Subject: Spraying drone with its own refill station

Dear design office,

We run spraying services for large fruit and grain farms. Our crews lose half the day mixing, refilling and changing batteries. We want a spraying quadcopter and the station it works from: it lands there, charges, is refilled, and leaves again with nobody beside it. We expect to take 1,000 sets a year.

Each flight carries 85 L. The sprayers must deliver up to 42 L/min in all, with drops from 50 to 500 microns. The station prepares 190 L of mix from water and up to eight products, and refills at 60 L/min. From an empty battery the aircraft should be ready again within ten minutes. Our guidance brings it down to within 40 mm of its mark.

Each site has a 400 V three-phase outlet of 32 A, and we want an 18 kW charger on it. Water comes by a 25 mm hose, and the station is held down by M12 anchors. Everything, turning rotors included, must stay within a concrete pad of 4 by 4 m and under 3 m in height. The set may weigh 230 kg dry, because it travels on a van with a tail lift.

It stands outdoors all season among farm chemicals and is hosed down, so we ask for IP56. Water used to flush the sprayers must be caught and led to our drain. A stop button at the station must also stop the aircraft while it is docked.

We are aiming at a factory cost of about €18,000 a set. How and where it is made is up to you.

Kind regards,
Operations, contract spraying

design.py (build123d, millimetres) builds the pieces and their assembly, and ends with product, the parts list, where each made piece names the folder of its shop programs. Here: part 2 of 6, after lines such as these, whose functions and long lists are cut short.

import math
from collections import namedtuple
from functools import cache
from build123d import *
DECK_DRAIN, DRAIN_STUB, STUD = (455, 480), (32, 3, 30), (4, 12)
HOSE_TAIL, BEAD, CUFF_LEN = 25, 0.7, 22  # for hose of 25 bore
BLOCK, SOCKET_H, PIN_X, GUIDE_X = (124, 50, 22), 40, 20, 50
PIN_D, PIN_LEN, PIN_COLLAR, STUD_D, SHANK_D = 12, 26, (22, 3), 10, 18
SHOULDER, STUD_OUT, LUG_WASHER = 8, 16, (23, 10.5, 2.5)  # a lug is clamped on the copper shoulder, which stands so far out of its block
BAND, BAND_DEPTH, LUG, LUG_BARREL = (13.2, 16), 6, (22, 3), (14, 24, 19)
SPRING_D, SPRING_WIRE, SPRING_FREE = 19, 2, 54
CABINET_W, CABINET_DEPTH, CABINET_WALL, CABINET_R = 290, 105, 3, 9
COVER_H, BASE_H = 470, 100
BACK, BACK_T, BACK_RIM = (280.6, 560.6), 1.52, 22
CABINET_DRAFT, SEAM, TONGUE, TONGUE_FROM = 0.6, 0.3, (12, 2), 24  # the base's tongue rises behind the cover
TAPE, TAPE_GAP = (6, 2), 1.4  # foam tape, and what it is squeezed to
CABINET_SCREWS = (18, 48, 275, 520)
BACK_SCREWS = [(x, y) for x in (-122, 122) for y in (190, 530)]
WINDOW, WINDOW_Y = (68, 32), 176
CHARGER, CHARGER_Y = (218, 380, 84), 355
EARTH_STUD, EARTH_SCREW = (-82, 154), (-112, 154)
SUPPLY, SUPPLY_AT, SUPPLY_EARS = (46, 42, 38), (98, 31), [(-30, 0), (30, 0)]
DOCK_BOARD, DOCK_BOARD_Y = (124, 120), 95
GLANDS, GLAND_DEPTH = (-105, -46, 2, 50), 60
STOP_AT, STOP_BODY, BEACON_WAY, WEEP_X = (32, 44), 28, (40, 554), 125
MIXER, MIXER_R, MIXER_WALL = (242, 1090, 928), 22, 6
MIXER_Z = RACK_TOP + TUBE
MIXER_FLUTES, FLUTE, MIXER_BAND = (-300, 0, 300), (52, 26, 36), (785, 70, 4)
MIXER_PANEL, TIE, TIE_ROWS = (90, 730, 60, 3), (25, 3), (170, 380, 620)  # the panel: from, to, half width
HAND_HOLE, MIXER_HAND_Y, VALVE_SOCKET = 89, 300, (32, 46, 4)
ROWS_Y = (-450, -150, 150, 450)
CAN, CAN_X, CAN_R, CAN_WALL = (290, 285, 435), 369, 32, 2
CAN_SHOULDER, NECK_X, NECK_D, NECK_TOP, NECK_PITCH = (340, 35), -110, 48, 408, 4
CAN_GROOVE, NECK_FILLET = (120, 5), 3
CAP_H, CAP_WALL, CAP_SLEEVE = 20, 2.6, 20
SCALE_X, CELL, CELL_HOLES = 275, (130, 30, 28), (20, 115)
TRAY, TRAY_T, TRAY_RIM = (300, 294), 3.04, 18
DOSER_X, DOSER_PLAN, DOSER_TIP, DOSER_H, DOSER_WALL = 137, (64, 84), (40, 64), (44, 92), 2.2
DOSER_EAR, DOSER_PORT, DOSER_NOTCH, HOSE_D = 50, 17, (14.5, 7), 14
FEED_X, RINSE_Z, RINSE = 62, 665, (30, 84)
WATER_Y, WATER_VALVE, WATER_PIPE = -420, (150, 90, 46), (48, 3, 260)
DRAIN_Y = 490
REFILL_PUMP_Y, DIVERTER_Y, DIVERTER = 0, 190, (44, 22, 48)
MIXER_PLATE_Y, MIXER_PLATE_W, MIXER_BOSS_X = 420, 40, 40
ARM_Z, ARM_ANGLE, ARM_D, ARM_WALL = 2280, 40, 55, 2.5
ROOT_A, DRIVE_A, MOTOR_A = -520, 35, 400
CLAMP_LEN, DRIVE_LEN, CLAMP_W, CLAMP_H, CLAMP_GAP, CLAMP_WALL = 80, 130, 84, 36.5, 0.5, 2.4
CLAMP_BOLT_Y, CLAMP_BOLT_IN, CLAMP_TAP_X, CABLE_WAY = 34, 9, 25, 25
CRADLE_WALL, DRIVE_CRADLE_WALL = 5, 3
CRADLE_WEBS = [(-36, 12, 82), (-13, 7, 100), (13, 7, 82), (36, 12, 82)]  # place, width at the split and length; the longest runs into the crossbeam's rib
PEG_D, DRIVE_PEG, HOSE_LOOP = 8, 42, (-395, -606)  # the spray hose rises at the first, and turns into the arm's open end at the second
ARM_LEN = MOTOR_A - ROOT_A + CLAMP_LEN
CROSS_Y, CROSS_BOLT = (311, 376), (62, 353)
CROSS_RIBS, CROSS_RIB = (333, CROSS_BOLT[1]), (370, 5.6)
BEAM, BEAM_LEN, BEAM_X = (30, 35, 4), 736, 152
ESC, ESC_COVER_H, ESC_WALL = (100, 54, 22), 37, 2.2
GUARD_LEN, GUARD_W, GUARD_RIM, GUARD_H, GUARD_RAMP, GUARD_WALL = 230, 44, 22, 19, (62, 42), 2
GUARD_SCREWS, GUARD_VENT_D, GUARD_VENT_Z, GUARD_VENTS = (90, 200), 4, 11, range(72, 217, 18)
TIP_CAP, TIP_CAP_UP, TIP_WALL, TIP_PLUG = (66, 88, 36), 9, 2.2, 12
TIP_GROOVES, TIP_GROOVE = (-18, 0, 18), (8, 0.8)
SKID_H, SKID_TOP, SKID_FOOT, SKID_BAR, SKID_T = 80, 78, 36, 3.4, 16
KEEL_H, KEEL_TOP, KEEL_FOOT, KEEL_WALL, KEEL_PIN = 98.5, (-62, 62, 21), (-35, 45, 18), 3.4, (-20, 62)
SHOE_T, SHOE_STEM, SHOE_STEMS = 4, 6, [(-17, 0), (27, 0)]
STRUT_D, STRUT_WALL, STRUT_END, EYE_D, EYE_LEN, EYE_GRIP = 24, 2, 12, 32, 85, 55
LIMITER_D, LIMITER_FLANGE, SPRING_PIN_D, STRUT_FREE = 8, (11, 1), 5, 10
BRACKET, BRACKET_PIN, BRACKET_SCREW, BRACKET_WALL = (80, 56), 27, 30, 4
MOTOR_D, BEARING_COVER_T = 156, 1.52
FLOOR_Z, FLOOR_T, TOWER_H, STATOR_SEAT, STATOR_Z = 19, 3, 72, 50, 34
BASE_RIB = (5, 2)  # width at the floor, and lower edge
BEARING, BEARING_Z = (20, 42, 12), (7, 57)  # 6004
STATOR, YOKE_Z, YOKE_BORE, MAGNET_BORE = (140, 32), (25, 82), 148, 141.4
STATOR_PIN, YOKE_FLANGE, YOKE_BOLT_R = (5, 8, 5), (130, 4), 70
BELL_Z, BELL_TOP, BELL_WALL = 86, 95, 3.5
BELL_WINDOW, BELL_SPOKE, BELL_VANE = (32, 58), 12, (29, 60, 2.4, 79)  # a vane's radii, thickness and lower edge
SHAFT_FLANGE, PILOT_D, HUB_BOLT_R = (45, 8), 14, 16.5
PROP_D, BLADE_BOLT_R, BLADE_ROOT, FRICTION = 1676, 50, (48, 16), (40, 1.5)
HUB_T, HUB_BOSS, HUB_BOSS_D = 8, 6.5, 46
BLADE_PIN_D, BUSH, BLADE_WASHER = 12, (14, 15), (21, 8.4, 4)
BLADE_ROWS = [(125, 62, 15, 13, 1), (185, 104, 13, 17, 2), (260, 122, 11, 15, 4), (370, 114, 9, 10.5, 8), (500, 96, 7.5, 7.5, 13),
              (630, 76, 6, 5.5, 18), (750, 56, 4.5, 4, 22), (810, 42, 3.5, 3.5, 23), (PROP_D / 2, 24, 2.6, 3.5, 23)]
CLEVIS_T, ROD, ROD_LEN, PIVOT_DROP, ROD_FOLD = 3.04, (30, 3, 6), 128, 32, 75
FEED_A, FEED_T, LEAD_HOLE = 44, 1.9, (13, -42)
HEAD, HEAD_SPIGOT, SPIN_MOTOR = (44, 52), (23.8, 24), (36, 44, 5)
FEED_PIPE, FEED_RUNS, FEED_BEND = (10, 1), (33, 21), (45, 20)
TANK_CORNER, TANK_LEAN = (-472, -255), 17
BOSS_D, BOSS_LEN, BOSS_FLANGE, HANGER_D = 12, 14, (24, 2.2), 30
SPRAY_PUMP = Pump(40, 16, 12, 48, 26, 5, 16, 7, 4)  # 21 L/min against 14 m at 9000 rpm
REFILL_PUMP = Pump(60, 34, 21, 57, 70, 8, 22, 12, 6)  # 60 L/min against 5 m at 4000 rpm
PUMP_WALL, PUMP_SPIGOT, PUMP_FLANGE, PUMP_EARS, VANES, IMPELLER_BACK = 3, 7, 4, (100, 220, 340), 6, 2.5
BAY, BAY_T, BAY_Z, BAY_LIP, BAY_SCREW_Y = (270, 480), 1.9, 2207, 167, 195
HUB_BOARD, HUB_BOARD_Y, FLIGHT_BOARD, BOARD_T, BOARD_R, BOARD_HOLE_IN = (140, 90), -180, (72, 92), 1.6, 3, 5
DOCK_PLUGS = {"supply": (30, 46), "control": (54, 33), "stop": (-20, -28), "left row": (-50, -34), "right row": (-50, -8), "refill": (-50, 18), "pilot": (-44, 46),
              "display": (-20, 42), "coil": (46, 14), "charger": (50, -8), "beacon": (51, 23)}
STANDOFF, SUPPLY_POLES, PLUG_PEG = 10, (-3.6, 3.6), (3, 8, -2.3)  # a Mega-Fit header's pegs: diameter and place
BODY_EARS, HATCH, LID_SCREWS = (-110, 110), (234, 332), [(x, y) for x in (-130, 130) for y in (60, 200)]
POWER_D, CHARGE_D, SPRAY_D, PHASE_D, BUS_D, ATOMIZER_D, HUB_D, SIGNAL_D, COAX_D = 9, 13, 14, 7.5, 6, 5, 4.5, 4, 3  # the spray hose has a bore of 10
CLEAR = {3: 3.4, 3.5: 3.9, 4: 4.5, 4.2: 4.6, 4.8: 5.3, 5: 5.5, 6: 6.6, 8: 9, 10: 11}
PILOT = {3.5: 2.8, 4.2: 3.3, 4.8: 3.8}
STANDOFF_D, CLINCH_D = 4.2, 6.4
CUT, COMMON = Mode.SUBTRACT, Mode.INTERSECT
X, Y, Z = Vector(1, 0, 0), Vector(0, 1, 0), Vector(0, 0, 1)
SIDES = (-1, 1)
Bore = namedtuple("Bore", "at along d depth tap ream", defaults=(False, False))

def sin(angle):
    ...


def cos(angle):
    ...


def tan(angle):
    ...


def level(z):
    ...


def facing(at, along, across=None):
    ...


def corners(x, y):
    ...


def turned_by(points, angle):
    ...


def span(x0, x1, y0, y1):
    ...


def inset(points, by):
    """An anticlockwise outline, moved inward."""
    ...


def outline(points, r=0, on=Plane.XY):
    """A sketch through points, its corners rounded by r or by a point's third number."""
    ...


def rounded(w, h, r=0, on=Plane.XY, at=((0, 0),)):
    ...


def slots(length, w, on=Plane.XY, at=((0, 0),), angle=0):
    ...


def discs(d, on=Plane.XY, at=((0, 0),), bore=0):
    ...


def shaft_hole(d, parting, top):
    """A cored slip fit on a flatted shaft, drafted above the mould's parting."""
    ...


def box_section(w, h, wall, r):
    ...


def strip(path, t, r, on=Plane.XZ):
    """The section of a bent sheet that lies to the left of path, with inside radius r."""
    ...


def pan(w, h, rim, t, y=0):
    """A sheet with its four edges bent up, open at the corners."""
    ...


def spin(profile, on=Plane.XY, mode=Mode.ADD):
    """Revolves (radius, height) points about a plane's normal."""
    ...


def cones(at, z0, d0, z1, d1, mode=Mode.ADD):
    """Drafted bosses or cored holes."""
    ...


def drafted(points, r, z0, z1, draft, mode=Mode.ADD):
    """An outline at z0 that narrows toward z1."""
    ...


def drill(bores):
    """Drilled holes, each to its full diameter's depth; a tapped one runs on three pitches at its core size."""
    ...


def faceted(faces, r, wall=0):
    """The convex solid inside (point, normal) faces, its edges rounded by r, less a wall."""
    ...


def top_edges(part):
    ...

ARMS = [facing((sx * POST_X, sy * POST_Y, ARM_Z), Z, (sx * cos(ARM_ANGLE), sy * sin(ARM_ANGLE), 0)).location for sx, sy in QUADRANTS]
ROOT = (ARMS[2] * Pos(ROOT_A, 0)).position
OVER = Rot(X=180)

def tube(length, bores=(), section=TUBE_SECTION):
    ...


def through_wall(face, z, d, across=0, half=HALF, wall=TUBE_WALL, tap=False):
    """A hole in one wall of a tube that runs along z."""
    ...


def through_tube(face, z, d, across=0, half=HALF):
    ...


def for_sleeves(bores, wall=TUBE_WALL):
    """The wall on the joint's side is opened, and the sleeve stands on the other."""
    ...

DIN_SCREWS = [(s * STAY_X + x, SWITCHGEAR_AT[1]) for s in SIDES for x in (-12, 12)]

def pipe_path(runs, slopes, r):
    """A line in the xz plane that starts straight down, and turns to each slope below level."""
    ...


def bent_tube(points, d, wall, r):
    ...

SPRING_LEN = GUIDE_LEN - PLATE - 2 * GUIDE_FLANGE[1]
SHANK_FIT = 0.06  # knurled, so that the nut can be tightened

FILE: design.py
def contact_shank(h):
    """From the collar, through a block so high, to the end of the stud."""
    r, seat, end = (SHANK_D + SHANK_FIT) / 2, -h - SHOULDER, -h - SHOULDER - STUD_OUT
    return [(PIN_COLLAR[0] / 2, 0), (PIN_COLLAR[0] / 2, -PIN_COLLAR[1]), (r, -PIN_COLLAR[1]), (r, seat + 0.5), (r - 0.5, seat), (STUD_D / 2, seat), (STUD_D / 2, end + 1), (STUD_D / 2 - 1, end)]


def stud_thread(h):
    """It runs out inside the lug."""
    return -h - SHOULDER - STUD_OUT, -h - SHOULDER - LUG[1]


PIN_PROFILE = [(PIN_D / 2 - 3, PIN_LEN), (PIN_D / 2 - 0.04, PIN_LEN - 4), (PIN_D / 2 - 0.04, 0), *contact_shank(BLOCK[2])]
SLEEVE_PROFILE = contact_shank(SOCKET_H)
SLEEVE_DEPTH, SLEEVE_MOUTH = PIN_LEN + 4, 3


def make_charge_pin():
    with BuildPart() as part:
        spin([(0, PIN_LEN), *PIN_PROFILE, (0, PIN_PROFILE[-1][1])])
    return part.part


def make_charge_sleeve():
    with BuildPart() as part:
        spin([(0, 0), *SLEEVE_PROFILE, (0, SLEEVE_PROFILE[-1][1])])
        drill([Bore(Vector(), -Z, PIN_D, SLEEVE_DEPTH)])
        cones([(0, 0)], 0, PIN_D + 2 * SLEEVE_MOUTH, -SLEEVE_MOUTH, PIN_D, CUT)
        extrude(discs(BAND[0], level(-BAND_DEPTH)), -BAND[1], mode=CUT)
    return part.part


def make_float_spring():
    with BuildPart() as part:
        extrude(discs(SPRING_D, bore=SPRING_D - 2 * SPRING_WIRE), SPRING_LEN)
    return part.part


# ================================================================ Cabinet; its own z points to the front, y up from the deck rail's underside
def board_holes(size, at=(0, 0)):
    return [(at[0] + x, at[1] + y) for x, y in corners(size[0] / 2 - BOARD_HOLE_IN, size[1] / 2 - BOARD_HOLE_IN)]


def bare_board(size, pegged=()):
    with BuildPart() as part:
        extrude(rounded(*size, BOARD_R), BOARD_T)
        extrude(discs(3.2, at=board_holes(size)), BOARD_T, mode=CUT)
        for x, y in pegged:
            extrude(discs(PLUG_PEG[0], at=[(x + s * PLUG_PEG[1], y + PLUG_PEG[2]) for s in SIDES]), BOARD_T, mode=CUT)
    return part.part


def make_dock_board():
    return bare_board(DOCK_BOARD, [DOCK_PLUGS["refill"]])


@cache
def cabinet_shape(wall=0):
    half = CABINET_W / 2 - wall
    with BuildPart() as part:
        extrude(outline(span(-half, half, wall, BASE_H + COVER_H - wall)), CABINET_DEPTH - wall, taper=CABINET_DRAFT)
        fillet([e for e in part.edges() if e.center().Z > 1], CABINET_R - wall)
    return part.part


def cabinet_skin(outer, inner, *limits):
    """What lies between two depths under the outside, or all under the first, behind these planes."""
    with BuildPart() as part:
        add(cabinet_shape(outer))
        if inner:
            add(cabinet_shape(inner), mode=CUT)
        for plane in limits:
            split(bisect_by=plane, keep=Keep.BOTTOM)
    return part.part


def below(y):
    """A plane that leans as the base's draft does; cover and base meet on it with an even seam."""
    return facing((0, BASE_H + y, 0), (0, cos(CABINET_DRAFT), sin(CABINET_DRAFT)))


def above(y):
    return facing((0, BASE_H + y, 0), (0, -cos(CABINET_DRAFT), -sin(CABINET_DRAFT)))


CABINET_SCREW_DEPTH, TONGUE_IN, PAST_RIM = 11, CABINET_WALL + TAPE_GAP, facing(Z * TONGUE_FROM, -Z)


def side_screws(rows):
    return [Bore(Vector(s * (CABINET_W / 2 - CABINET_SCREW_DEPTH * tan(CABINET_DRAFT)), y, CABINET_SCREW_DEPTH), X * -s, CLEAR[4.2], 5) for s in SIDES for y in rows]


def floor_hole(x, z, d):
    return Bore(Vector(x, z * tan(CABINET_DRAFT), z), Vector(0, cos(CABINET_DRAFT), -sin(CABINET_DRAFT)), d, 5)


COVER_BORES = side_screws(CABINET_SCREWS[2:])
FLOOR_BORES = [floor_hole(x, GLAND_DEPTH, 25) for x in GLANDS]
STOP_BORE = Bore(Vector(STOP_AT[1] * tan(CABINET_DRAFT) - CABINET_W / 2, *STOP_AT), Vector(cos(CABINET_DRAFT), 0, -sin(CABINET_DRAFT)), 22.5, 5)
BASE_BORES = side_screws(CABINET_SCREWS[:2]) + FLOOR_BORES + [STOP_BORE] + [floor_hole(s * WEEP_X, TONGUE_FROM + 2, 3) for s in SIDES]


def make_cabinet_cover(bores=COVER_BORES):
    with BuildPart() as part:
        add(cabinet_skin(0, CABINET_WALL, above(SEAM)))
        extrude(rounded(*WINDOW, 4, level(CABINET_DEPTH), [(0, WINDOW_Y)]), -CABINET_WALL, mode=CUT)
        drill(bores)
    return part.part


def make_cabinet_base(bores=BASE_BORES):
    lap, t = TONGUE
    with BuildPart() as part:
        add(cabinet_skin(0, CABINET_WALL, below(0)))
        add(cabinet_skin(CABINET_WALL / 2, TONGUE_IN + t, below(0), above(-t - 1), PAST_RIM))
        add(cabinet_skin(TONGUE_IN, TONGUE_IN + t, below(lap), above(-0.5), PAST_RIM))
        drill(bores)
    return part.part


CHARGER_SCREWS = corners(60, 150)
SUPPLY_STUDS = [(SUPPLY_AT[0] + x, SUPPLY_AT[1] + y) for x, y in SUPPLY_EARS]
BACK_Y = (BASE_H + COVER_H) / 2


def make_cabinet_back():
    """Cover and base lap over its rim and its seal. The charger's back covers its slots, and only the charger's own air duct opens to them."""
    holes = [(CLEAR[5], [(x, CHARGER_Y + y) for x, y in CHARGER_SCREWS]), (CLEAR[4.8], BACK_SCREWS + DIN_SCREWS), (SIGNAL_D + 4, [BEACON_WAY]), (6, [EARTH_STUD]), (14, [EARTH_SCREW]),
             (STANDOFF_D, board_holes(DOCK_BOARD, (0, DOCK_BOARD_Y))), (STUD[0], SUPPLY_STUDS)]
    with BuildPart() as part:
        pan(*BACK, BACK_RIM, BACK_T, BACK_Y)
        for d, at in holes:
            extrude(discs(d, at=at), BACK_T, mode=CUT)
        extrude(slots(100, 8, at=[(x, CHARGER_Y + s * 66) for x in range(-72, 73, 12) for s in SIDES], angle=90), BACK_T, mode=CUT)
        extrude(discs(PILOT[4.2], Plane.YZ, [(y, CABINET_SCREW_DEPTH) for y in CABINET_SCREWS]), BACK[0], both=True, mode=CUT)
    return part.part


# ================================================================ Mixer
def chamber(pump):
    """Radius of the chamber, height of the volute, and the outlet's place."""
    r = pump.wheel / 2 + 4
    return r, PUMP_WALL + pump.depth + PUMP_SPIGOT, (r - pump.bore / 2 - 1, PUMP_WALL + pump.depth / 2)


def pump_ears(pump):
    r = pump.wheel / 2 + 12
    return [(r * cos(a), r * sin(a)) for a in PUMP_EARS]


def seats(place, points, d=BOSS_D):
    """Holes through a tank's wall, under a frame whose z points out of it."""
    return [Bore((place * Pos(x, y)).position, -Plane(place).z_dir, d, 8) for x, y in points]


def pump_seats(place, pump):
    return seats(place, pump_ears(pump)) + seats(place, [(0, 0)], pump.bore + 12)


REFILL_SEAT = facing((0, REFILL_PUMP_Y, 0), -Z, Y).location
FEEDS = [(s * FEED_X, y + DOSER_PORT) for s in SIDES for y in ROWS_Y]
RINSE_SEATS = [facing((s * MIXER[0] / 2, y, RINSE_Z - MIXER_Z), X * s).location for s in SIDES for y in ROWS_Y]
MIXER_BOSSES = corners(MIXER_BOSS_X, MIXER_PLATE_Y)
MIXER_VALVES = [(0, -DRAIN_Y), (chamber(REFILL_PUMP)[2][0], -DIVERTER_Y)]
MIXER_ROOF, TIE_HALF = Pos(Z=MIXER[2]), MIXER[0] / 2 - FLUTE[2]
TIES = [(y, z) for y in MIXER_FLUTES for z in TIE_ROWS]
MIXER_BORES = pump_seats(REFILL_SEAT, REFILL_PUMP) + seats(OVER, MIXER_BOSSES) + seats(OVER, MIXER_VALVES, VALVE_SOCKET[0]) + [b for seat in RINSE_SEATS for b in seats(seat, [(0, 0)], 16)]
MIXER_BORES += [Bore(Vector(s * TIE_HALF, y, z), X * -s, TIE[0], 8) for y, z in TIES for s in SIDES]
MIXER_BORES += seats(MIXER_ROOF, FEEDS, HOSE_D + 2) + seats(MIXER_ROOF, [(0, WATER_Y)], WATER_PIPE[0] + 2) + seats(MIXER_ROOF, [(0, MIXER_HAND_Y)], HAND_HOLE)


def mixer_shape(wall):
    x, y, (mouth, root, deep) = MIXER[0] / 2, MIXER[1] / 2, FLUTE
    side = [(x, -y, 30 - wall)]
    for at in MIXER_FLUTES:
        side += [(x, at - mouth, 30 - wall), (x - deep, at - root, 25 + wall), (x - deep, at + root, 25 + wall), (x, at + mouth, 30 - wall)]
    side += [(x, y, 30 - wall)]
    plan = side + [(-u, -v, r) for u, v, r in side]
    z, r, sunk = MIXER_BAND
    with BuildPart() as part:
        extrude(outline([(*p, q[2]) for p, q in zip(inset(plan, wall), plan)], on=level(wall)), MIXER[2] - 2 * wall)
        fillet(top_edges(part) + part.edges().group_by(Axis.Z)[0], MIXER_R - wall)
        extrude(discs(2 * (r + wall), Plane.YZ, [(s * (y + r - sunk), z) for s in SIDES]), x, both=True, mode=CUT)
        low, high, half, rise = MIXER_PANEL
        for s in SIDES:
            end = facing((0, s * (y - wall), (low + high) / 2), Y * s, X)
            loft([rounded(2 * (half - run), high - low - 2 * run, 30 - run, end.offset(out)) for run, out in ((0, 0), (4 * rise, rise))], ruled=True)
    return part.part


def make_mixing_tank(bores=MIXER_BORES):
    """It takes 190 L with air above. Its sides lean on the flutes, and the flutes are tied across the tank."""
    with BuildPart() as part:
        add(mixer_shape(0))
        add(mixer_shape(MIXER_WALL), mode=CUT)
        drill(bores)
    return part.part


def make_mixer_tie():
    """It carries 700 N at most, and is welded into the roots of two facing flutes."""
    d, wall = TIE
    with BuildPart() as part:
        extrude(discs(d, bore=d - 2 * wall), TIE_HALF + 4, both=True)
    return part.part


def can_shape(wall, top=NECK_TOP):
    w, d, h = CAN
    faces = [(Z * h, Z), (Vector(), -Z), (X * w / 2, X), (X * -w / 2, -X), (Y * d / 2, Y), (Y * -d / 2, -Y),
             (Vector(-w / 2, 0, CAN_SHOULDER[0]), Vector(-sin(CAN_SHOULDER[1]), 0, cos(CAN_SHOULDER[1])))]
    r, deep = CAN_GROOVE
    with BuildPart() as part:
        add(faceted(faces, CAN_R, wall))
        extrude(discs(2 * (r + wall), Plane.XZ, [(0, deep - r)]), d, both=True, mode=CUT)
        extrude(discs(NECK_D - 2 * wall, level(top), [(NECK_X, 0)]), CAN_SHOULDER[0] - 30 - top)
        neck = max((f for f in part.faces().filter_by(GeomType.CYLINDER) if abs(f.bounding_box().max.Z - top) < 0.01), key=lambda f: f.area)
        fillet([e for e in neck.edges() if e.bounding_box().max.Z < NECK_TOP - 1], NECK_FILLET + wall)
    return part.part


def make_canister():
    with BuildPart() as part:
        add(can_shape(0))
        add(can_shape(CAN_WALL), mode=CUT)
        cones([(NECK_X, 0)], NECK_TOP, NECK_D, NECK_TOP - 3 / tan(59), NECK_D - 6, CUT)
    return part.part


def make_suction_cap():
    """The hose runs on through the sleeve to the canister's floor."""
    r, w, hose = NECK_D / 2, CAP_WALL, HOSE_D / 2
    with BuildPart() as part:
        spin([(r + 0.17, w - CAP_H), (r + w + 0.4, w - CAP_H), (r + w, w, 2), (hose + w, w, 1.5), (hose + w - 0.6, CAP_SLEEVE), (hose, CAP_SLEEVE), (hose + 0.3, 0), (r, 0)])
        extrude(discs(2, at=[(r - 8, 0)]), w, mode=CUT)  # breather
    return part.part


CELL_SCREWS = [(0, s * 7.5) for s in SIDES]
CELL_LIVE = SCALE_X + CELL_HOLES[1] - CELL_HOLES[0] - CAN_X


def make_scale_tray():
    with BuildPart() as part:
        pan(*TRAY, TRAY_RIM, TRAY_T)
        extrude(discs(CLEAR[6], at=[(CELL_LIVE + x, y) for x, y in CELL_SCREWS]), TRAY_T, mode=CUT)
    return part.part


def doser_shape(wall):
    (w, d), (tw, td), (knee, h) = DOSER_PLAN, DOSER_TIP, DOSER_H
    with BuildPart() as part:
        loft([rounded(a - 2 * wall, b - 2 * wall, 13 - wall, level(z)) for a, b, z in ((w, d, 0), (w - 2, d - 2, knee), (tw, td, h - wall))], ruled=True)
    return part.part


def doser_notches():
    """The row's cable passes both ends."""
    x, d = DOSER_NOTCH
    with BuildPart() as part:
        extrude(outline([(x - d / 2 - 0.5, -1), (x + d / 2 + 0.5, -1), (x + d / 2, d, 3), (x - d / 2, d, 3)], on=Plane.XZ), DOSER_EAR, both=True)
    return part.part


def make_dosing_cover():
    ears = [(0, s * DOSER_EAR) for s in SIDES]
    with BuildPart() as part:
        extrude(rounded(20, 2 * DOSER_EAR + 16, 6), 3)
        add(doser_shape(0))
        add(doser_shape(DOSER_WALL), mode=CUT)
        extrude(discs(CLEAR[4.2], at=ears), 3, mode=CUT)
        extrude(discs(HOSE_D + 3, level(DOSER_H[1]), [(0, s * DOSER_PORT) for s in SIDES]), -DOSER_WALL, mode=CUT)
        add(doser_notches(), mode=CUT)
    return part.part


def make_water_pipe():
    d, wall, length = WATER_PIPE
    with BuildPart() as part:
        extrude(discs(d, bore=d - 2 * wall), length)
    return part.part


# ================================================================ Impeller pumps; z runs from the tank's wall toward the motor
OUTLET_LEN, INLET_LEN, INLET_GROOVE, INLET_CORD, STRAINER_LEN = 26, 11, (1, 3.4), 2.5, 60


def outlet_plane(pump):
    return facing((0, *chamber(pump)[2]), X, Y)


def outlet_bore(pump, beyond=0):
    reach = chamber(pump)[0] + OUTLET_LEN + beyond
    with BuildPart() as part:
        spin([(0, 0), (pump.bore / 2 - 0.5, 0), (pump.bore / 2 - 0.5 + reach * tan(0.6), reach), (0, reach)], outlet_plane(pump))
    return part.part


def hose_tail(d, length):
    return [(0, 0), (d / 2, 0), (d / 2, length - 7), (d / 2 + BEAD, length - 6), (d / 2, length), (0, length)]


def volute(pump):
    """The impeller turns clockwise, seen from the motor, and so keeps its nut tight."""
    r, h, (_, mid) = chamber(pump)
    out, inlet = r + PUMP_WALL, pump.bore / 2
    with BuildPart() as part:
        spin([(0, -INLET_LEN), (inlet + 1.7, -INLET_LEN), (inlet + 1.9, 0), (out - 0.3, 0), (out, mid), (out - 0.3, h), (0, h)])
        for x, y in pump_ears(pump):
            spin([(0, 0), (5.6, 0), (5.9, mid), (5.5, h + PUMP_FLANGE), (0, h + PUMP_FLANGE)], Plane((x, y, 0)))
        spin(hose_tail(pump.bore + 4, r + OUTLET_LEN), outlet_plane(pump))
        spin([(0, -INLET_LEN), (inlet, -INLET_LEN), (inlet - 0.2, PUMP_WALL), (r - 0.4, PUMP_WALL, 1.5), (r, h), (0, h)], mode=CUT)
        add(outlet_bore(pump, 1), mode=CUT)
        cones(pump_ears(pump), 0, CLEAR[5], h + PUMP_FLANGE, CLEAR[5] + 0.9, CUT)
    return part.part


def seal_plate_sizes(pump):
    """Diameters of the flange, the spigot and its O-ring groove."""
    r = chamber(pump)[0]
    return 2 * r + 4, 2 * r - 0.4, 2 * r - 3


SEAL_W, RING_GROOVE = 7, (2, 2.6)


def seal_plate(pump):
    flange, spigot, root = seal_plate_sizes(pump)
    with BuildPart() as part:
        spin([(pump.shaft / 2 + 1, PUMP_FLANGE), (flange / 2, PUMP_FLANGE), (flange / 2, 0), (spigot / 2, 0), (spigot / 2, 0.6 - PUMP_SPIGOT), (spigot / 2 - 0.6, -PUMP_SPIGOT),
              (pump.seal_d / 2 + 0.5, -PUMP_SPIGOT), (pump.seal_d / 2, 0.5 - PUMP_SPIGOT), (pump.seal_d / 2, SEAL_W - PUMP_SPIGOT), (pump.shaft / 2 + 1, SEAL_W - PUMP_SPIGOT)])
        extrude(discs(flange, level(-RING_GROOVE[0]), bore=root), -RING_GROOVE[1], mode=CUT)
    return part.part


def impeller(pump, back=IMPELLER_BACK):
    """Its back lies on z = 0, and the vanes, swept back, stand toward the inlet."""
    r, eye, h = pump.wheel / 2, pump.bore / 2 + 1.5, pump.depth - 2
    vane = [(eye - 0.6, -1.1), (r * cos(25) - 1, -r * sin(25)), (r * cos(25), 2.2 - r * sin(25)), (eye, 1.2)]
    with BuildPart() as part:
        extrude(discs(pump.wheel), back)
        for k in range(VANES):
            drafted(turned_by(vane, 360 / VANES * k), 0, back, h, 0.6)
        cones([(0, 0)], back, pump.shaft + 5, pump.hub, pump.shaft + 4.6)
        shaft_hole(pump.shaft, back, pump.hub)
    return part.part


def make_spray_volute():
    return volute(SPRAY_PUMP)


def make_refill_volute():
    return volute(REFILL_PUMP)


def make_spray_seal_plate():
    return seal_plate(SPRAY_PUMP)


def make_refill_seal_plate():
    return seal_plate(REFILL_PUMP)


def make_spray_impeller():
    return impeller(SPRAY_PUMP)


def make_refill_impeller():
    return impeller(REFILL_PUMP)


# ================================================================ Arms and frame
def clamp_bolts(length=CLAMP_LEN):
    return corners(length / 2 - CLAMP_BOLT_IN, CLAMP_BOLT_Y)


def clamp_pocket(plan, length, cradles, bosses, pads, ribs, wall, webs):
    """What is cored out of a clamp from its flat side."""
    with BuildPart() as part:
        drafted(inset(plan, CLAMP_WALL + 0.65), 2.5, CLAMP_H, CLAMP_GAP + 3, 1.6)
        for on in cradles:
            extrude(discs(ARM_D + 2 * wall, on), CLAMP_LEN * 0.9, both=True, mode=CUT)
            for x, y in clamp_bolts(length):
                post = [on.origin + on.z_dir * (x + u + math.copysign(1.2, x)) + Z.cross(on.z_dir) * (y + v + math.copysign(0.7, y)) for u, v in corners(7.8, 7.3)]
                drafted([(p.X, p.Y) for p in post], 3, CLAMP_GAP, CLAMP_H, 1.6, CUT)
            for x, width, across in webs:
                web = [on.origin + on.z_dir * (x + u) + Z.cross(on.z_dir) * v for u, v in corners(width / 2, across / 2)]
                drafted([(p.X, p.Y) for p in web], 0, CLAMP_GAP, CLAMP_H, 1.6, CUT)
        cones(bosses[4 * len(cradles):], CLAMP_GAP, 13.4, CLAMP_H, 11.4, CUT)
        for at, d in pads:
            cones([at], CLAMP_H - 18, d + 1.4, CLAMP_H, d, CUT)
        for y in ribs:
            drafted([(u, y + v) for u, v in corners(CROSS_RIB[0] / 2, CROSS_RIB[1] / 2)], 0, CLAMP_GAP, CLAMP_H, 1.6, CUT)
    return part.part


def clamp(plan, length, cradles, bosses, pads=(), bores=(), way=0, pegs=(), ribs=(), wall=CRADLE_WALL, webs=CRADLE_WEBS):
    """Half of a split clamp: the arms' axes lie in z = 0. A peg in the cradle enters a hole in the arm.
    Webs across the cradle's back keep it round under its bolts, which are tightened to 3.5 N m."""
    with BuildPart() as part:
        drafted(plan, 5, CLAMP_GAP, CLAMP_H, 1)
        add(clamp_pocket(plan, length, cradles, bosses, pads, ribs, wall, webs), mode=CUT)
        for on in cradles:
            extrude(discs(ARM_D, on), CLAMP_LEN * 0.9, both=True, mode=CUT)
        cones(pegs, ARM_D / 2 - ARM_WALL, PEG_D - 0.3, ARM_D / 2 + 1, PEG_D)
        cones(bosses, CLAMP_GAP, CLEAR[5] + 2, CLAMP_H, CLEAR[5], CUT)
        if way:
            cones([(0, 0)], CLAMP_H - 16, way + 1.6, CLAMP_H, way, CUT)
        drill(bores)
    return part.part


CLAMP_TAPS = [(s * CLAMP_TAP_X, 0) for s in SIDES]
CLAMP_BORES = [Bore(Vector(x, y, CLAMP_H), -Z, 5, 11, True) for x, y in CLAMP_TAPS]


def make_clamp_half(bores=CLAMP_BORES):
    return clamp(corners(CLAMP_LEN / 2, CLAMP_W / 2), CLAMP_LEN, [Plane.YZ], clamp_bolts(), [(at, 9) for at in CLAMP_TAPS], bores, pegs=[(0, 0)])


def make_drive_clamp():
    return clamp(corners(DRIVE_LEN / 2, CLAMP_W / 2), DRIVE_LEN, [Plane.YZ], clamp_bolts(DRIVE_LEN), [((0, 0), CABLE_WAY + 6)], way=CABLE_WAY, pegs=[(DRIVE_PEG, 0)],
                 wall=DRIVE_CRADLE_WALL, webs=())


def at_root(a, across, side=1):
    """A point of the rear right root clamp in plan, or its mirror."""
    p = (ARMS[2] * Pos(ROOT_A + a, across)).position
    return (side * p.X, p.Y)


CROSS_BOLTS = [(s * CROSS_BOLT[0], CROSS_BOLT[1]) for s in SIDES]
CROSS_CRADLES = [facing((s * ROOT.X, ROOT.Y, 0), (s * cos(ARM_ANGLE), sin(ARM_ANGLE), 0)) for s in SIDES]
CROSS_BOSSES = [at_root(x, y, s) for s in SIDES for x, y in clamp_bolts()] + CROSS_BOLTS


def make_crossbeam():
    """Its ribs carry the 330 N m that two arms put into it at full thrust."""
    a, w = CLAMP_LEN / 2, CLAMP_W / 2
    right = [at_root(-a, w), at_root(-a, -w), at_root(a, -w), (at_root(a, w)[0] - (CROSS_Y[1] - at_root(a, w)[1]) * tan(ARM_ANGLE), CROSS_Y[1])]
    return clamp(right + [(-x, y) for x, y in right[::-1]], CLAMP_LEN, CROSS_CRADLES, CROSS_BOSSES, ribs=CROSS_RIBS)


BEAM_SECTION = (*BEAM, 5)
BEAM_BOLTS = [at_root(*clamp_bolts()[k]) for k in (0, 2)]
BEAM_WAYS = [through_tube(Y, BEAM_LEN / 2 + s * y, CLEAR[5], BEAM_X - x, BEAM[1] / 2) for x, y in BEAM_BOLTS for s in SIDES]
BEAM_BORES = BEAM_WAYS + for_sleeves(BEAM_WAYS, BEAM[2])
BEAM_BORES += [through_wall(Y, BEAM_LEN / 2 + y, PILOT[4.2], 0, BEAM[1] / 2, BEAM[2]) for y in (*BODY_EARS, -BAY_SCREW_Y, BAY_SCREW_Y)]


def make_side_beam():
    return tube(BEAM_LEN, BEAM_BORES, BEAM_SECTION)


ARM_START = ROOT_A - CLAMP_LEN / 2
GUARD_A = DRIVE_A + DRIVE_LEN / 2
# The tube's own x points up. The clamps' pegs and the clevis's screws reach into it, and clock the motor
ARM_BORES = [through_wall(X, DRIVE_A - ARM_START, CABLE_WAY, 0, ARM_D / 2, 6)]
ARM_BORES += [through_wall(X, GUARD_A + a - ARM_START, PILOT[3.5], 0, ARM_D / 2, ARM_WALL) for a in GUARD_SCREWS]
ARM_BORES += [through_wall(-X, MOTOR_A + a - ARM_START, 5.2, 0, ARM_D / 2, ARM_WALL) for a, _ in CLAMP_TAPS]
ARM_BORES += [through_tube(X, a - ARM_START, PEG_D, 0, ARM_D / 2) for a in (ROOT_A, DRIVE_A + DRIVE_PEG, MOTOR_A)]


def make_arm():
    """It carries its rotor alone, at 95 MPa under full thrust, and has no hole between its root and its controller."""
    with BuildPart() as part:
        extrude(discs(ARM_D, bore=ARM_D - 2 * ARM_WALL), ARM_LEN)
        drill(ARM_BORES)
    return part.part


def esc_cover_shape(wall=0):
    with BuildPart() as part:
        drafted(corners(DRIVE_LEN / 2 - 0.7 - wall, CLAMP_W / 2 - 0.7 - wall), 7 - wall, 0, ESC_COVER_H - wall, 1.7)
        fillet(top_edges(part), 3.5 - wall)
    return part.part


ESC_BORES = [Bore(Vector(x, y), Z, 5, 15, True) for x, y in clamp_bolts(DRIVE_LEN)]
ESC_SCREWS, LEAD_D = [(s * 30, 0) for s in SIDES], (2.9, 4)


def make_controller_cover(bores=ESC_BORES):
    notch = [(-21.5, -1), (21.5, -1), (20.5, 22, 4), (-20.5, 22, 4)]
    with BuildPart() as part:
        add(esc_cover_shape())
        add(esc_cover_shape(ESC_WALL), mode=CUT)
        for x, y in clamp_bolts(DRIVE_LEN):
            drafted([(x + u + math.copysign(2, x), y + v + math.copysign(2, y)) for u, v in corners(7.5, 7.5)], 3, ESC_COVER_H, 0, 1.5)
        add(esc_cover_shape(), mode=COMMON)
        cones(clamp_bolts(DRIVE_LEN), 0, LEAD_D[1], 19, LEAD_D[0], CUT)
        cones(clamp_bolts(DRIVE_LEN), 21.5, 4, ESC_COVER_H, 5.4, CUT)
        cones(ESC_SCREWS, ESC_COVER_H - ESC_WALL, CLEAR[4] + 0.3, ESC_COVER_H, CLEAR[4], CUT)
        extrude(outline(notch, on=Plane.YZ.offset(DRIVE_LEN / 2)), 8, dir=-X, mode=CUT)
        drill(bores)
    return part.part


def guard_shape(wall=0):
    """Open at both ends, with a ramp up to the controller."""
    run, high = GUARD_RAMP
    top = [(-20, -1), (GUARD_LEN + 20, -1), (GUARD_LEN + 20, GUARD_H - wall), (run, GUARD_H - wall, 20 + wall), (6, high - wall, 10 - wall), (-20, high - wall)]
    with BuildPart() as part:
        drafted(span(0.5 - 5 * wall, GUARD_LEN + 5 * wall, wall - GUARD_W / 2, GUARD_W / 2 - wall), 0, 0, high + 2, 1.5)
        extrude(outline(top, on=Plane.XZ), GUARD_W, both=True, mode=COMMON)
    return part.part


GUARD_SEAT = ARM_D / 2 - GUARD_RIM
GUARD_BORES = [Bore(Vector(a, s * GUARD_W / 2, GUARD_VENT_Z), Y * -s, GUARD_VENT_D, GUARD_WALL + 1) for a in GUARD_VENTS for s in SIDES]


def make_phase_guard(bores=GUARD_BORES):
    screws = [(a, 0) for a in GUARD_SCREWS]
    with BuildPart() as part:
        add(guard_shape())
        add(guard_shape(GUARD_WALL), mode=CUT)
        cones(screws, GUARD_SEAT, 7.4, GUARD_H - 1, 8)
        cones(screws, GUARD_SEAT, CLEAR[3.5] + 0.3, GUARD_H, CLEAR[3.5], CUT)
        drill(bores)
    return part.part


TIP_BORES = [Bore(Vector(-TIP_CAP[1] / 2 + TIP_CAP_UP, 0, 14), X, SPRAY_D + ATOMIZER_D + 2, 16)]


def make_tip_cap(bores=TIP_BORES):
    """Its own x points up and z outward; the plug is bonded into the arm."""
    w, h, deep = TIP_CAP
    plug = ARM_D / 2 - ARM_WALL
    with BuildPart() as part:
        for wall in (0, TIP_WALL):
            with BuildPart(mode=CUT if wall else Mode.ADD) as shell:
                drafted(span(TIP_CAP_UP - h / 2 + wall, TIP_CAP_UP + h / 2 - wall, wall - w / 2, w / 2 - wall), 14 - wall, 0, deep - wall, 1.5)
                fillet(top_edges(shell), 8 - wall)
        spin([(plug - 1.8, 1 - TIP_PLUG), (plug - 0.6, 1 - TIP_PLUG), (plug - 0.16, 2 - TIP_PLUG), (plug + 0.3, deep - 1), (plug - 2.4, deep - 1)])
        extrude(discs(TIP_GROOVE[0], Plane.XZ, [(TIP_CAP_UP + x, deep + TIP_GROOVE[0] / 2 - TIP_GROOVE[1]) for x in TIP_GROOVES]), w, both=True, mode=CUT)
        drill(bores)
    return part.part


def skid_windows(reach):
    """Both openings of the A frame, drafted for a slide that leaves toward +y."""
    def inner(z):
        return (SKID_TOP - (SKID_TOP - SKID_FOOT) * z / SKID_H) / 2 - SKID_BAR
    with BuildPart() as part:
        for low, high in ((SKID_BAR + 0.05, SKID_H / 2), (SKID_H / 2 + SKID_BAR, SKID_H - SKID_BAR)):
            window = outline([(-inner(low), low), (inner(low), low), (inner(high), high), (-inner(high), high)], 1.2, Plane.XZ.offset(-reach))
            extrude(window, reach + SKID_T / 2 + 1, taper=0.8)
    return part.part


def make_skid():
    """An A frame on a flange that the motor's screws hold; its own z points down."""
    with BuildPart() as part:
        drafted(corners(CLAMP_LEN / 2 - 0.7, CLAMP_W / 2 - 0.7), 5, 0, SKID_BAR, 2)
        loft([rounded(w, t, 1.5, level(z)) for w, t, z in ((SKID_TOP, SKID_T, 0), (SKID_FOOT, SKID_T - 4, SKID_H))], ruled=True)
        add(skid_windows(SKID_T), mode=CUT)
        cones(clamp_bolts(), 0, LIMITER_D + 0.4, SKID_BAR, LIMITER_D + 0.2, CUT)
    return part.part

# The strut runs from a pin on the tank's corner to a pin in the keel, in the arm's upright plane, and steadies the tank sideways.
# It slides in its eye, so that neither the arm's flexing nor the tank's tolerance pulls on the tank's wall
KEEL_PIN_AT = Vector(DRIVE_A + KEEL_PIN[0], 0, -CLAMP_H - KEEL_PIN[1])
TANK_FACE = facing((TANK_CORNER[0], 0, TANK_CORNER[1]), (cos(TANK_LEAN), 0, -sin(TANK_LEAN)), (sin(TANK_LEAN), 0, cos(TANK_LEAN)))
TANK_PIN_AT = TANK_FACE.origin + TANK_FACE.z_dir * (BOSS_FLANGE[1] + BRACKET_PIN)
STRUT_WAY = (KEEL_PIN_AT - TANK_PIN_AT).normalized()
EYE_FLOOR, EYE_BORE = EYE_LEN - EYE_GRIP - STRUT_END, STRUT_D + 0.2
STRUT_START = EYE_FLOOR + STRUT_FREE
STRUT_LEN = round((KEEL_PIN_AT - TANK_PIN_AT).length - STRUT_START + STRUT_END)
STRUT_BORES = [through_tube(X, (KEEL_PIN_AT - TANK_PIN_AT).length - STRUT_START, 8.1, 0, STRUT_D / 2)]
EYE_BORES = [through_tube(X, 0, 6.1, 0, EYE_D / 2)]
KEEL_WAY = Vector(STRUT_WAY.X, 0, -STRUT_WAY.Z)
KEEL_BORES = [Bore(Vector(KEEL_PIN[0], 0, KEEL_PIN[1]) - KEEL_WAY * 27, KEEL_WAY, STRUT_D + 1, 12),
              Bore(Vector(KEEL_PIN[0], -19.2, KEEL_PIN[1]), Y, 7.9, 40)]
KEEL_BORES += [Bore(Vector(x, y, KEEL_H), -Z, SHOE_STEM, KEEL_WALL + 1) for x, y in SHOE_STEMS]


def make_keel(bores=KEEL_BORES):
    with BuildPart() as part:
        drafted(corners(DRIVE_LEN / 2 - 0.7, CLAMP_W / 2 - 0.7), 5, 0, KEEL_WALL, 2)
        for wall in (0, KEEL_WALL):
            with BuildPart(mode=CUT if wall else Mode.ADD) as fin:
                loft([outline(span(x0 + wall, x1 - wall, wall - w, w - wall), 7 - wall, level(z)) for (x0, x1, w), z in ((KEEL_TOP, 0), (KEEL_FOOT, KEEL_H - wall))], ruled=True)
                fillet(top_edges(fin), 1.5)
        cones(clamp_bolts(DRIVE_LEN), 0, LIMITER_D + 0.4, KEEL_WALL, LIMITER_D + 0.2, CUT)
        drill(bores)
    return part.part


def make_strut():
    with BuildPart() as part:
        extrude(discs(STRUT_D, bore=STRUT_D - 2 * STRUT_WALL), STRUT_LEN)
        drill(STRUT_BORES)
    return part.part


def make_strut_eye():
    r, end = EYE_D / 2, EYE_LEN - STRUT_END
    with BuildPart() as part:
        spin([(0, -STRUT_END), (r - 2, -STRUT_END), (r, 2 - STRUT_END), (r, end - 2), (r - 2, end), (EYE_BORE / 2 + 0.5, end), (EYE_BORE / 2, end - 0.5),
              (EYE_BORE / 2, EYE_FLOOR), (0, EYE_FLOOR)])
        drill(EYE_BORES)
    return part.part


BRACKET_SCREWS = [(s * BRACKET_SCREW, 0) for s in SIDES]
LUG_OUT = EYE_D / 2 + BRACKET_WALL + 0.2
BRACKET_BORES = [Bore(Vector(0, -LUG_OUT, BRACKET_PIN), Y, 6.1, 2 * LUG_OUT + 1)]


def make_tank_bracket(bores=BRACKET_BORES):
    length, w = BRACKET
    top, gap = BRACKET_PIN + 14, EYE_D / 2
    with BuildPart() as part:
        for s in SIDES:
            extrude(outline([(s * (gap - 0.1), 0), (s * (LUG_OUT + 0.3), 0), (s * (LUG_OUT - 0.16), top), (s * (gap + 0.4), top)], on=Plane.YZ), length / 2, both=True)
        extrude(outline([(4 - length / 2, 0), (length / 2 - 4, 0), (16, top, 12), (-16, top, 12)], on=Plane.XZ), w, both=True, mode=COMMON)
        drafted(corners(length / 2, w / 2), 6, 0, BRACKET_WALL, 2)
        cones(BRACKET_SCREWS, 0, CLEAR[5] + 0.2, BRACKET_WALL, CLEAR[5], CUT)
        drill(bores)
    return part.part


# ================================================================ Rotor motor and propeller
def make_bearing_cover():
    with BuildPart() as part:
        extrude(rounded(CLAMP_LEN - 2, CLAMP_W - 2, 6), BEARING_COVER_T)
        extrude(discs(CLEAR[5], at=clamp_bolts()), BEARING_COVER_T, mode=CUT)
    return part.part


BEARING_TOP = BEARING_Z[1] + BEARING[2]
TOWER_D, TOWER_LIP = 52.6, 36
BEARING_SEAT = BEARING[1] + 0.03  # G7: the outer rings slide in, and are bonded
STATOR_PIN_BORE = Bore(Vector(STATOR_SEAT / 2, 0, STATOR_Z + STATOR_PIN[2]), -X, STATOR_PIN[0], 5, ream=True)
MOTOR_BASE_BORES = [Bore(Vector(x, y), Z, 5, 13.6, True) for x, y in clamp_bolts()] + [STATOR_PIN_BORE]
VENT_R, VENT_D = 58, 26


def make_motor_base(bores=MOTOR_BASE_BORES, stock=0):
    """Ribs lead the rotor's tilting moment from the tower into the four posts. stock: what the casting has on the faces that are turned."""
    seat, tower, r, top = BEARING_SEAT / 2, TOWER_D / 2, MOTOR_D / 2 - 2, FLOOR_Z + FLOOR_T
    lean, stator = tan(1) * bool(stock), STATOR_SEAT / 2
    mouth = [(seat - stock / 2, 0)] if stock else [(seat, 0.5), (seat + 0.5, 0)]
    tip = [(stator + stock / 2, TOWER_H)] if stock else [(stator, TOWER_H - 0.5), (stator - 0.5, TOWER_H)]
    with BuildPart() as part:
        spin([*mouth, (tower - 1.2, 0), (tower - 0.6, FLOOR_Z, 2), (r, FLOOR_Z), (r - 0.2, top), (tower + 0.5, top, 2), (tower, STATOR_Z + stock),
              (stator + stock / 2 + lean * (TOWER_H - STATOR_Z), STATOR_Z + stock), *tip, (TOWER_LIP / 2, TOWER_H),
              (TOWER_LIP / 2 + 0.3, BEARING_TOP - stock), (seat - stock / 2 - lean * BEARING_TOP, BEARING_TOP - stock)])
        cones(clamp_bolts(), 0, 9.6, FLOOR_Z + 1, 11)
        for x, y in clamp_bolts():
            rib = span(tower - 2, math.hypot(x, y), -BASE_RIB[0] / 2, BASE_RIB[0] / 2)
            drafted(turned_by(rib, math.degrees(math.atan2(y, x))), 0, FLOOR_Z + 1, BASE_RIB[1], 1.6)
        cones(clamp_bolts(), 0, LEAD_D[1], 16, LEAD_D[0], CUT)
        cones([(VENT_R * cos(a), VENT_R * sin(a)) for a in range(0, 360, 90)], FLOOR_Z, VENT_D + 0.6, top, VENT_D, CUT)
        drill(bores)
    return part.part


OUTER_SPACER, INNER_SPACER = (BEARING[1] - 0.1, 37), (26, BEARING[0] + 0.1)
SPACER_LEN = BEARING_Z[1] - BEARING_Z[0] - BEARING[2]


def bearing_sleeve(d, bore, length):
    with BuildPart() as part:
        extrude(discs(d, bore=bore), length)
        chamfer(part.edges().filter_by(GeomType.CIRCLE).group_by(SortBy.RADIUS)[-1], 0.4)
    return part.part


def make_bearing_spacer():
    return bearing_sleeve(*OUTER_SPACER, SPACER_LEN)


def make_shaft_spacer():
    """It backs the upper inner ring while the shaft is pressed in, and the end screw clamps both rings on it."""
    return bearing_sleeve(*INNER_SPACER, SPACER_LEN)


def make_retaining_ring():
    return bearing_sleeve(*OUTER_SPACER, BEARING_Z[0])


SHAFT_END, END_WASHER = BEARING_Z[0] + 0.5, (25, 6.4, 2)
RELIEF_D, RELIEF = BEARING[0] - 0.4, (BEARING_Z[0] + BEARING[2] + 1, BEARING_Z[1] - 1)
FLANGE_Z = BELL_Z - SHAFT_FLANGE[1]
HUB_BOLTS = [(HUB_BOLT_R * cos(a), HUB_BOLT_R * sin(a)) for a in range(45, 360, 90)]
SHAFT_BORES = [Bore(Vector(x, y, BELL_Z), -Z, 5, SHAFT_FLANGE[1] + 2, True) for x, y in HUB_BOLTS]
SHAFT_END_BORE = Bore(Z * SHAFT_END, Z, 6, 16, True)
PILOT_TOP = BELL_TOP + 6
JOURNAL = BEARING[0] + 0.01  # k5
SHAFT_LOWER = [(JOURNAL / 2 - 0.6, SHAFT_END), (JOURNAL / 2, SHAFT_END + 0.6), (JOURNAL / 2, BEARING_TOP), (12.5, BEARING_TOP), (12.5, FLANGE_Z), (SHAFT_FLANGE[0] / 2, FLANGE_Z)]
SHAFT_UPPER = [(PILOT_D / 2 - 0.6, PILOT_TOP), (PILOT_D / 2 - 0.02, PILOT_TOP - 0.6), (PILOT_D / 2 - 0.02, BELL_Z), (SHAFT_FLANGE[0] / 2, BELL_Z)]


def make_rotor_shaft():
    with BuildPart() as part:
        spin([(0, SHAFT_END), *SHAFT_LOWER, *SHAFT_UPPER[::-1], (0, PILOT_TOP)])
        extrude(discs(BEARING[1], level(RELIEF[0]), bore=RELIEF_D), RELIEF[1] - RELIEF[0], mode=CUT)
        drill(SHAFT_BORES + [SHAFT_END_BORE])
    return part.part


BELL_SPIGOT, BELL_SPIGOT_R, BELL_PAD, BELL_SEAT_Z = 4, YOKE_FLANGE[0] / 2 - 0.04, 25, YOKE_Z[1] + 3.5
SPOKES = range(30, 360, 60)
YOKE_BOLTS = [(YOKE_BOLT_R * cos(a), YOKE_BOLT_R * sin(a)) for a in SPOKES]


def make_rotor_bell(stock=0, windows=SPOKES):
    """Its vanes draw air up through the base and the stator, and throw it out of the windows."""
    r, spigot, rim = MOTOR_D / 2, BELL_SPIGOT_R + stock, YOKE_Z[1]
    (near, far), (root, tip, thick, edge) = BELL_WINDOW, BELL_VANE
    side = [(near, BELL_SPOKE / 2), (far, BELL_SPOKE / 2)]
    window = side + turned_by([(far, 0)], 30) + turned_by([(x, -y) for x, y in side[::-1]], 60)
    with BuildPart() as part:
        spin([(PILOT_D / 2 - stock * 1.4, BELL_TOP), (BELL_PAD - 1, BELL_TOP, 1), (BELL_PAD, BELL_Z + 6, 2), (r - 9, rim + BELL_WALL + 3, 6), (r - 0.2, rim + 2.5, 1), (r, rim - stock),
              (spigot + stock / 2, rim - stock), (spigot, rim - BELL_SPIGOT + 0.5), (spigot - 0.5, rim - BELL_SPIGOT), (BELL_SPIGOT_R - 3, rim - BELL_SPIGOT), (BELL_SPIGOT_R - 3.6, rim + 3.6, 2),
              (BELL_PAD, BELL_Z + 6 - BELL_WALL), (BELL_PAD - 1 - 0.4 * stock, BELL_Z - stock), (PILOT_D / 2 - stock * 0.6, BELL_Z - stock)])
        for angle in windows:
            drafted(turned_by(window, angle), 4, BELL_TOP, rim, 2, CUT)
        for angle in SPOKES:
            drafted(turned_by(span(root, tip, -thick / 2 - 0.3, thick / 2 + 0.3), angle), 0, BELL_Z + 2.7, edge, 1.8)
        cones(HUB_BOLTS, BELL_Z - 1, CLEAR[5] + 1, BELL_TOP, CLEAR[5], CUT)
        cones(YOKE_BOLTS, rim - 1, CLEAR[4], BELL_SEAT_Z, CLEAR[4] + 0.4, CUT)
        cones(YOKE_BOLTS, BELL_SEAT_Z, 8.4, BELL_TOP, 9.4, CUT)
    return part.part


HUB_INNER = FRICTION[1] + BLADE_ROOT[1] / 2
HUB_W = 50
BLADE_BOLTS = [(s * BLADE_BOLT_R, 0) for s in SIDES]


def make_blade_clamp(stock=0):
    """Two meet back to back at z = 0, with the blades between their ears. The forging is parted at half the ears' thickness."""
    mid, top = HUB_INNER + HUB_T / 2, HUB_INNER + HUB_T
    with BuildPart() as part:
        for z in (HUB_INNER - stock, top + stock):
            shrink = 2 * abs(z - mid) * tan(5)
            loft([slots(2 * BLADE_BOLT_R + HUB_W - 4 - less, HUB_W - less, level(at)) for less, at in ((0, mid), (shrink, z))], ruled=True)
        cones([(0, 0)], mid, HUB_BOSS_D + 1, -stock, HUB_BOSS_D + 1 - 2 * (mid + stock) * tan(5))
        cones([(0, 0)], mid, HUB_BOSS_D + 1, top + HUB_BOSS + stock, HUB_BOSS_D + 1 - 2 * (HUB_T / 2 + HUB_BOSS + stock) * tan(5))
        if not stock:
            for d, at in ((PILOT_D, [(0, 0)]), (CLEAR[5], HUB_BOLTS), (BLADE_PIN_D, BLADE_BOLTS)):
                extrude(discs(d, at=at), top + HUB_BOSS, mode=CUT)
    return part.part


def blade_points(row, hand):
    """Upper and lower line of a section, each from the leading edge to the trailing one."""
    radius, chord, thick, pitch, rise = row
    lines = []
    for side in (1, -1):
        lines.append([])
        for f in (0, 0.04, 0.15, 0.35, 0.6, 0.82, 1):
            bulge = 2.6 * math.sqrt(f) * (1 - f) * (thick - 1.2) / 2 + 0.6
            u, v = chord * (0.4 - f), 0.16 * chord * f * (1 - f) * min(1, radius / 260) + side * bulge
            lines[-1].append(Vector(radius - BLADE_BOLT_R, hand * (u * cos(pitch) - (v - side * bulge) * sin(pitch)), rise + u * sin(pitch) + v * cos(pitch) - 2))
    return lines


BLADE_NECK = 28


def neck_points(hand):
    w, t = BLADE_ROOT
    return [[Vector(BLADE_NECK, hand * (w / 2 - 2) * u, side * (0.6 + (t / 2 - 1.4) * v)) for u, v in ((1, 0), (0.93, 0.6), (0.7, 0.95), (0.3, 1), (-0.2, 1), (-0.65, 0.9), (-1, 0))] for side in (1, -1)]


def blade_section(upper, lower):
    with BuildLine() as section:
        for line in (upper, lower):
            Spline(*line)
        Line(upper[0], lower[0])
        Line(upper[-1], lower[-1])
    return Face(section.wire())


def blade(hand):
    """Pressed hot; its pin is at the origin. hand: 1 turns anticlockwise."""
    w, t = BLADE_ROOT
    root = [(-w / 2, -w / 2, w / 2 - 1), (BLADE_NECK + 2, -w / 2, 3), (BLADE_NECK + 2, w / 2, 3), (-w / 2, w / 2, w / 2 - 1)]
    with BuildPart() as part:
        loft([blade_section(*lines) for lines in (neck_points(hand), *(blade_points(row, hand) for row in BLADE_ROWS))])
        for s in SIDES:
            loft([outline(root), outline([(*p, q[2] - 0.3) for p, q in zip(inset(root, 0.3), root)], on=level(s * t / 2))], ruled=True)
        extrude(discs(BUSH[0] + 0.1), t, both=True, mode=CUT)
    return part.part


def make_anticlockwise_blade():
    return blade(1)


def make_clockwise_blade():
    return blade(-1)


# ================================================================ Atomizer; the pivot lies along y at the origin
WASHER_T = 1.6
CLEVIS_W = ROD[0] + 2 * (WASHER_T + CLEVIS_T)
STOP_PIN = Vector(-(ROD[0] + SPRING_PIN_D + 0.1) / 2, 0, -22).rotate(Axis.Y, ROD_FOLD)
CLEVIS_TOP = PIVOT_DROP + CLEVIS_T
CLEVIS_BORES = [Bore(Vector(STOP_PIN.X, -CLEVIS_W / 2, STOP_PIN.Z), Y, SPRING_PIN_D, CLEVIS_W + 1)]


def make_rod_clevis(bores=CLEVIS_BORES):
    half = CLAMP_LEN / 2 - 3
    side = [(-half, CLEVIS_TOP + 1), (-half, 4, 6), (-12, -13, 8), (14, -13, 8), (half, 14, 6), (half, CLEVIS_TOP + 1)]
    with BuildPart() as part:
        extrude(strip([(CLEVIS_W / 2, -20), (CLEVIS_W / 2, CLEVIS_TOP), (-CLEVIS_W / 2, CLEVIS_TOP), (-CLEVIS_W / 2, -20)], CLEVIS_T, CLEVIS_T, Plane.YZ), half + 1, both=True)
        extrude(outline(side, on=Plane.XZ), CLEVIS_W, both=True, mode=COMMON)
        extrude(discs(6.3, Plane.XZ), CLEVIS_W, both=True, mode=CUT)
        extrude(discs(CLEAR[5], level(PIVOT_DROP), CLAMP_TAPS), CLEVIS_T, mode=CUT)
        drill(bores)
    return part.part


ROD_SECTION = (ROD[0], ROD[0], ROD[1], ROD[2])
ROD_END = PIVOT_DROP - ROD_LEN
ROD_BORES = [through_tube(Y, 0, 6.1, 0, ROD[0] / 2), through_tube(Y, ROD_END + 12, CLEAR[4], 0, ROD[0] / 2), through_wall(X, LEAD_HOLE[1], LEAD_HOLE[0], 0, ROD[0] / 2)]


def make_spray_rod():
    """The mitre lets it fold inward; its point stands against the clevis when it hangs."""
    with BuildPart() as part:
        extrude(level(ROD_END) * box_section(*ROD_SECTION), ROD_LEN + 1)
        split(bisect_by=facing((ROD[0] / 2, 0, PIVOT_DROP), (-1, 0, 1)), keep=Keep.BOTTOM)
        drill(ROD_BORES)
    return part.part


VALVE_NECK = 14
FEED_PATH = pipe_path(FEED_RUNS, FEED_BEND[:1], FEED_BEND[1])


def make_feed_bracket():
    with BuildPart() as part:
        extrude(outline([(-19, -19), (19, -19), (FEED_A + 13, -13), (FEED_A + 13, 13), (19, 19), (-19, 19)], 8), FEED_T)
        extrude(discs(HEAD_SPIGOT[0] + 0.3), FEED_T, mode=CUT)
        extrude(discs(VALVE_NECK + 0.3, at=[(FEED_A, 0)]), FEED_T, mode=CUT)
    return part.part


def make_feed_pipe():
    """It aims the liquid at the disc's hub."""
    return bent_tube(FEED_PATH, *FEED_PIPE, FEED_BEND[1])


HEAD_WAY = 7
SPIN_HEAD_BORES = [through_tube(Y, FEED_T + 12, CLEAR[4], 0, HEAD_SPIGOT[0] / 2), Bore(Vector(7, 0, HEAD_SPIGOT[1]), -Z, HEAD_WAY, HEAD_SPIGOT[1] + 10)]
SPIN_HEAD_UPPER = [(HEAD_SPIGOT[0] / 2 - 0.8, HEAD_SPIGOT[1]), (HEAD_SPIGOT[0] / 2, HEAD_SPIGOT[1] - 0.8), (HEAD_SPIGOT[0] / 2, 0), (HEAD[0] / 2 - 4, 0), (HEAD[0] / 2, -6)]


def make_atomizer_head():
    d, h = HEAD
    seat = SPIN_MOTOR[0] / 2 + 0.03
    with BuildPart() as part:
        spin([(0, HEAD_SPIGOT[1]), *SPIN_HEAD_UPPER, (d / 2, -h), (seat + 0.5, -h), (seat, 0.5 - h), (seat, SPIN_MOTOR[1] - h), (0, SPIN_MOTOR[1] - h)])
        drill(SPIN_HEAD_BORES)
    return part.part
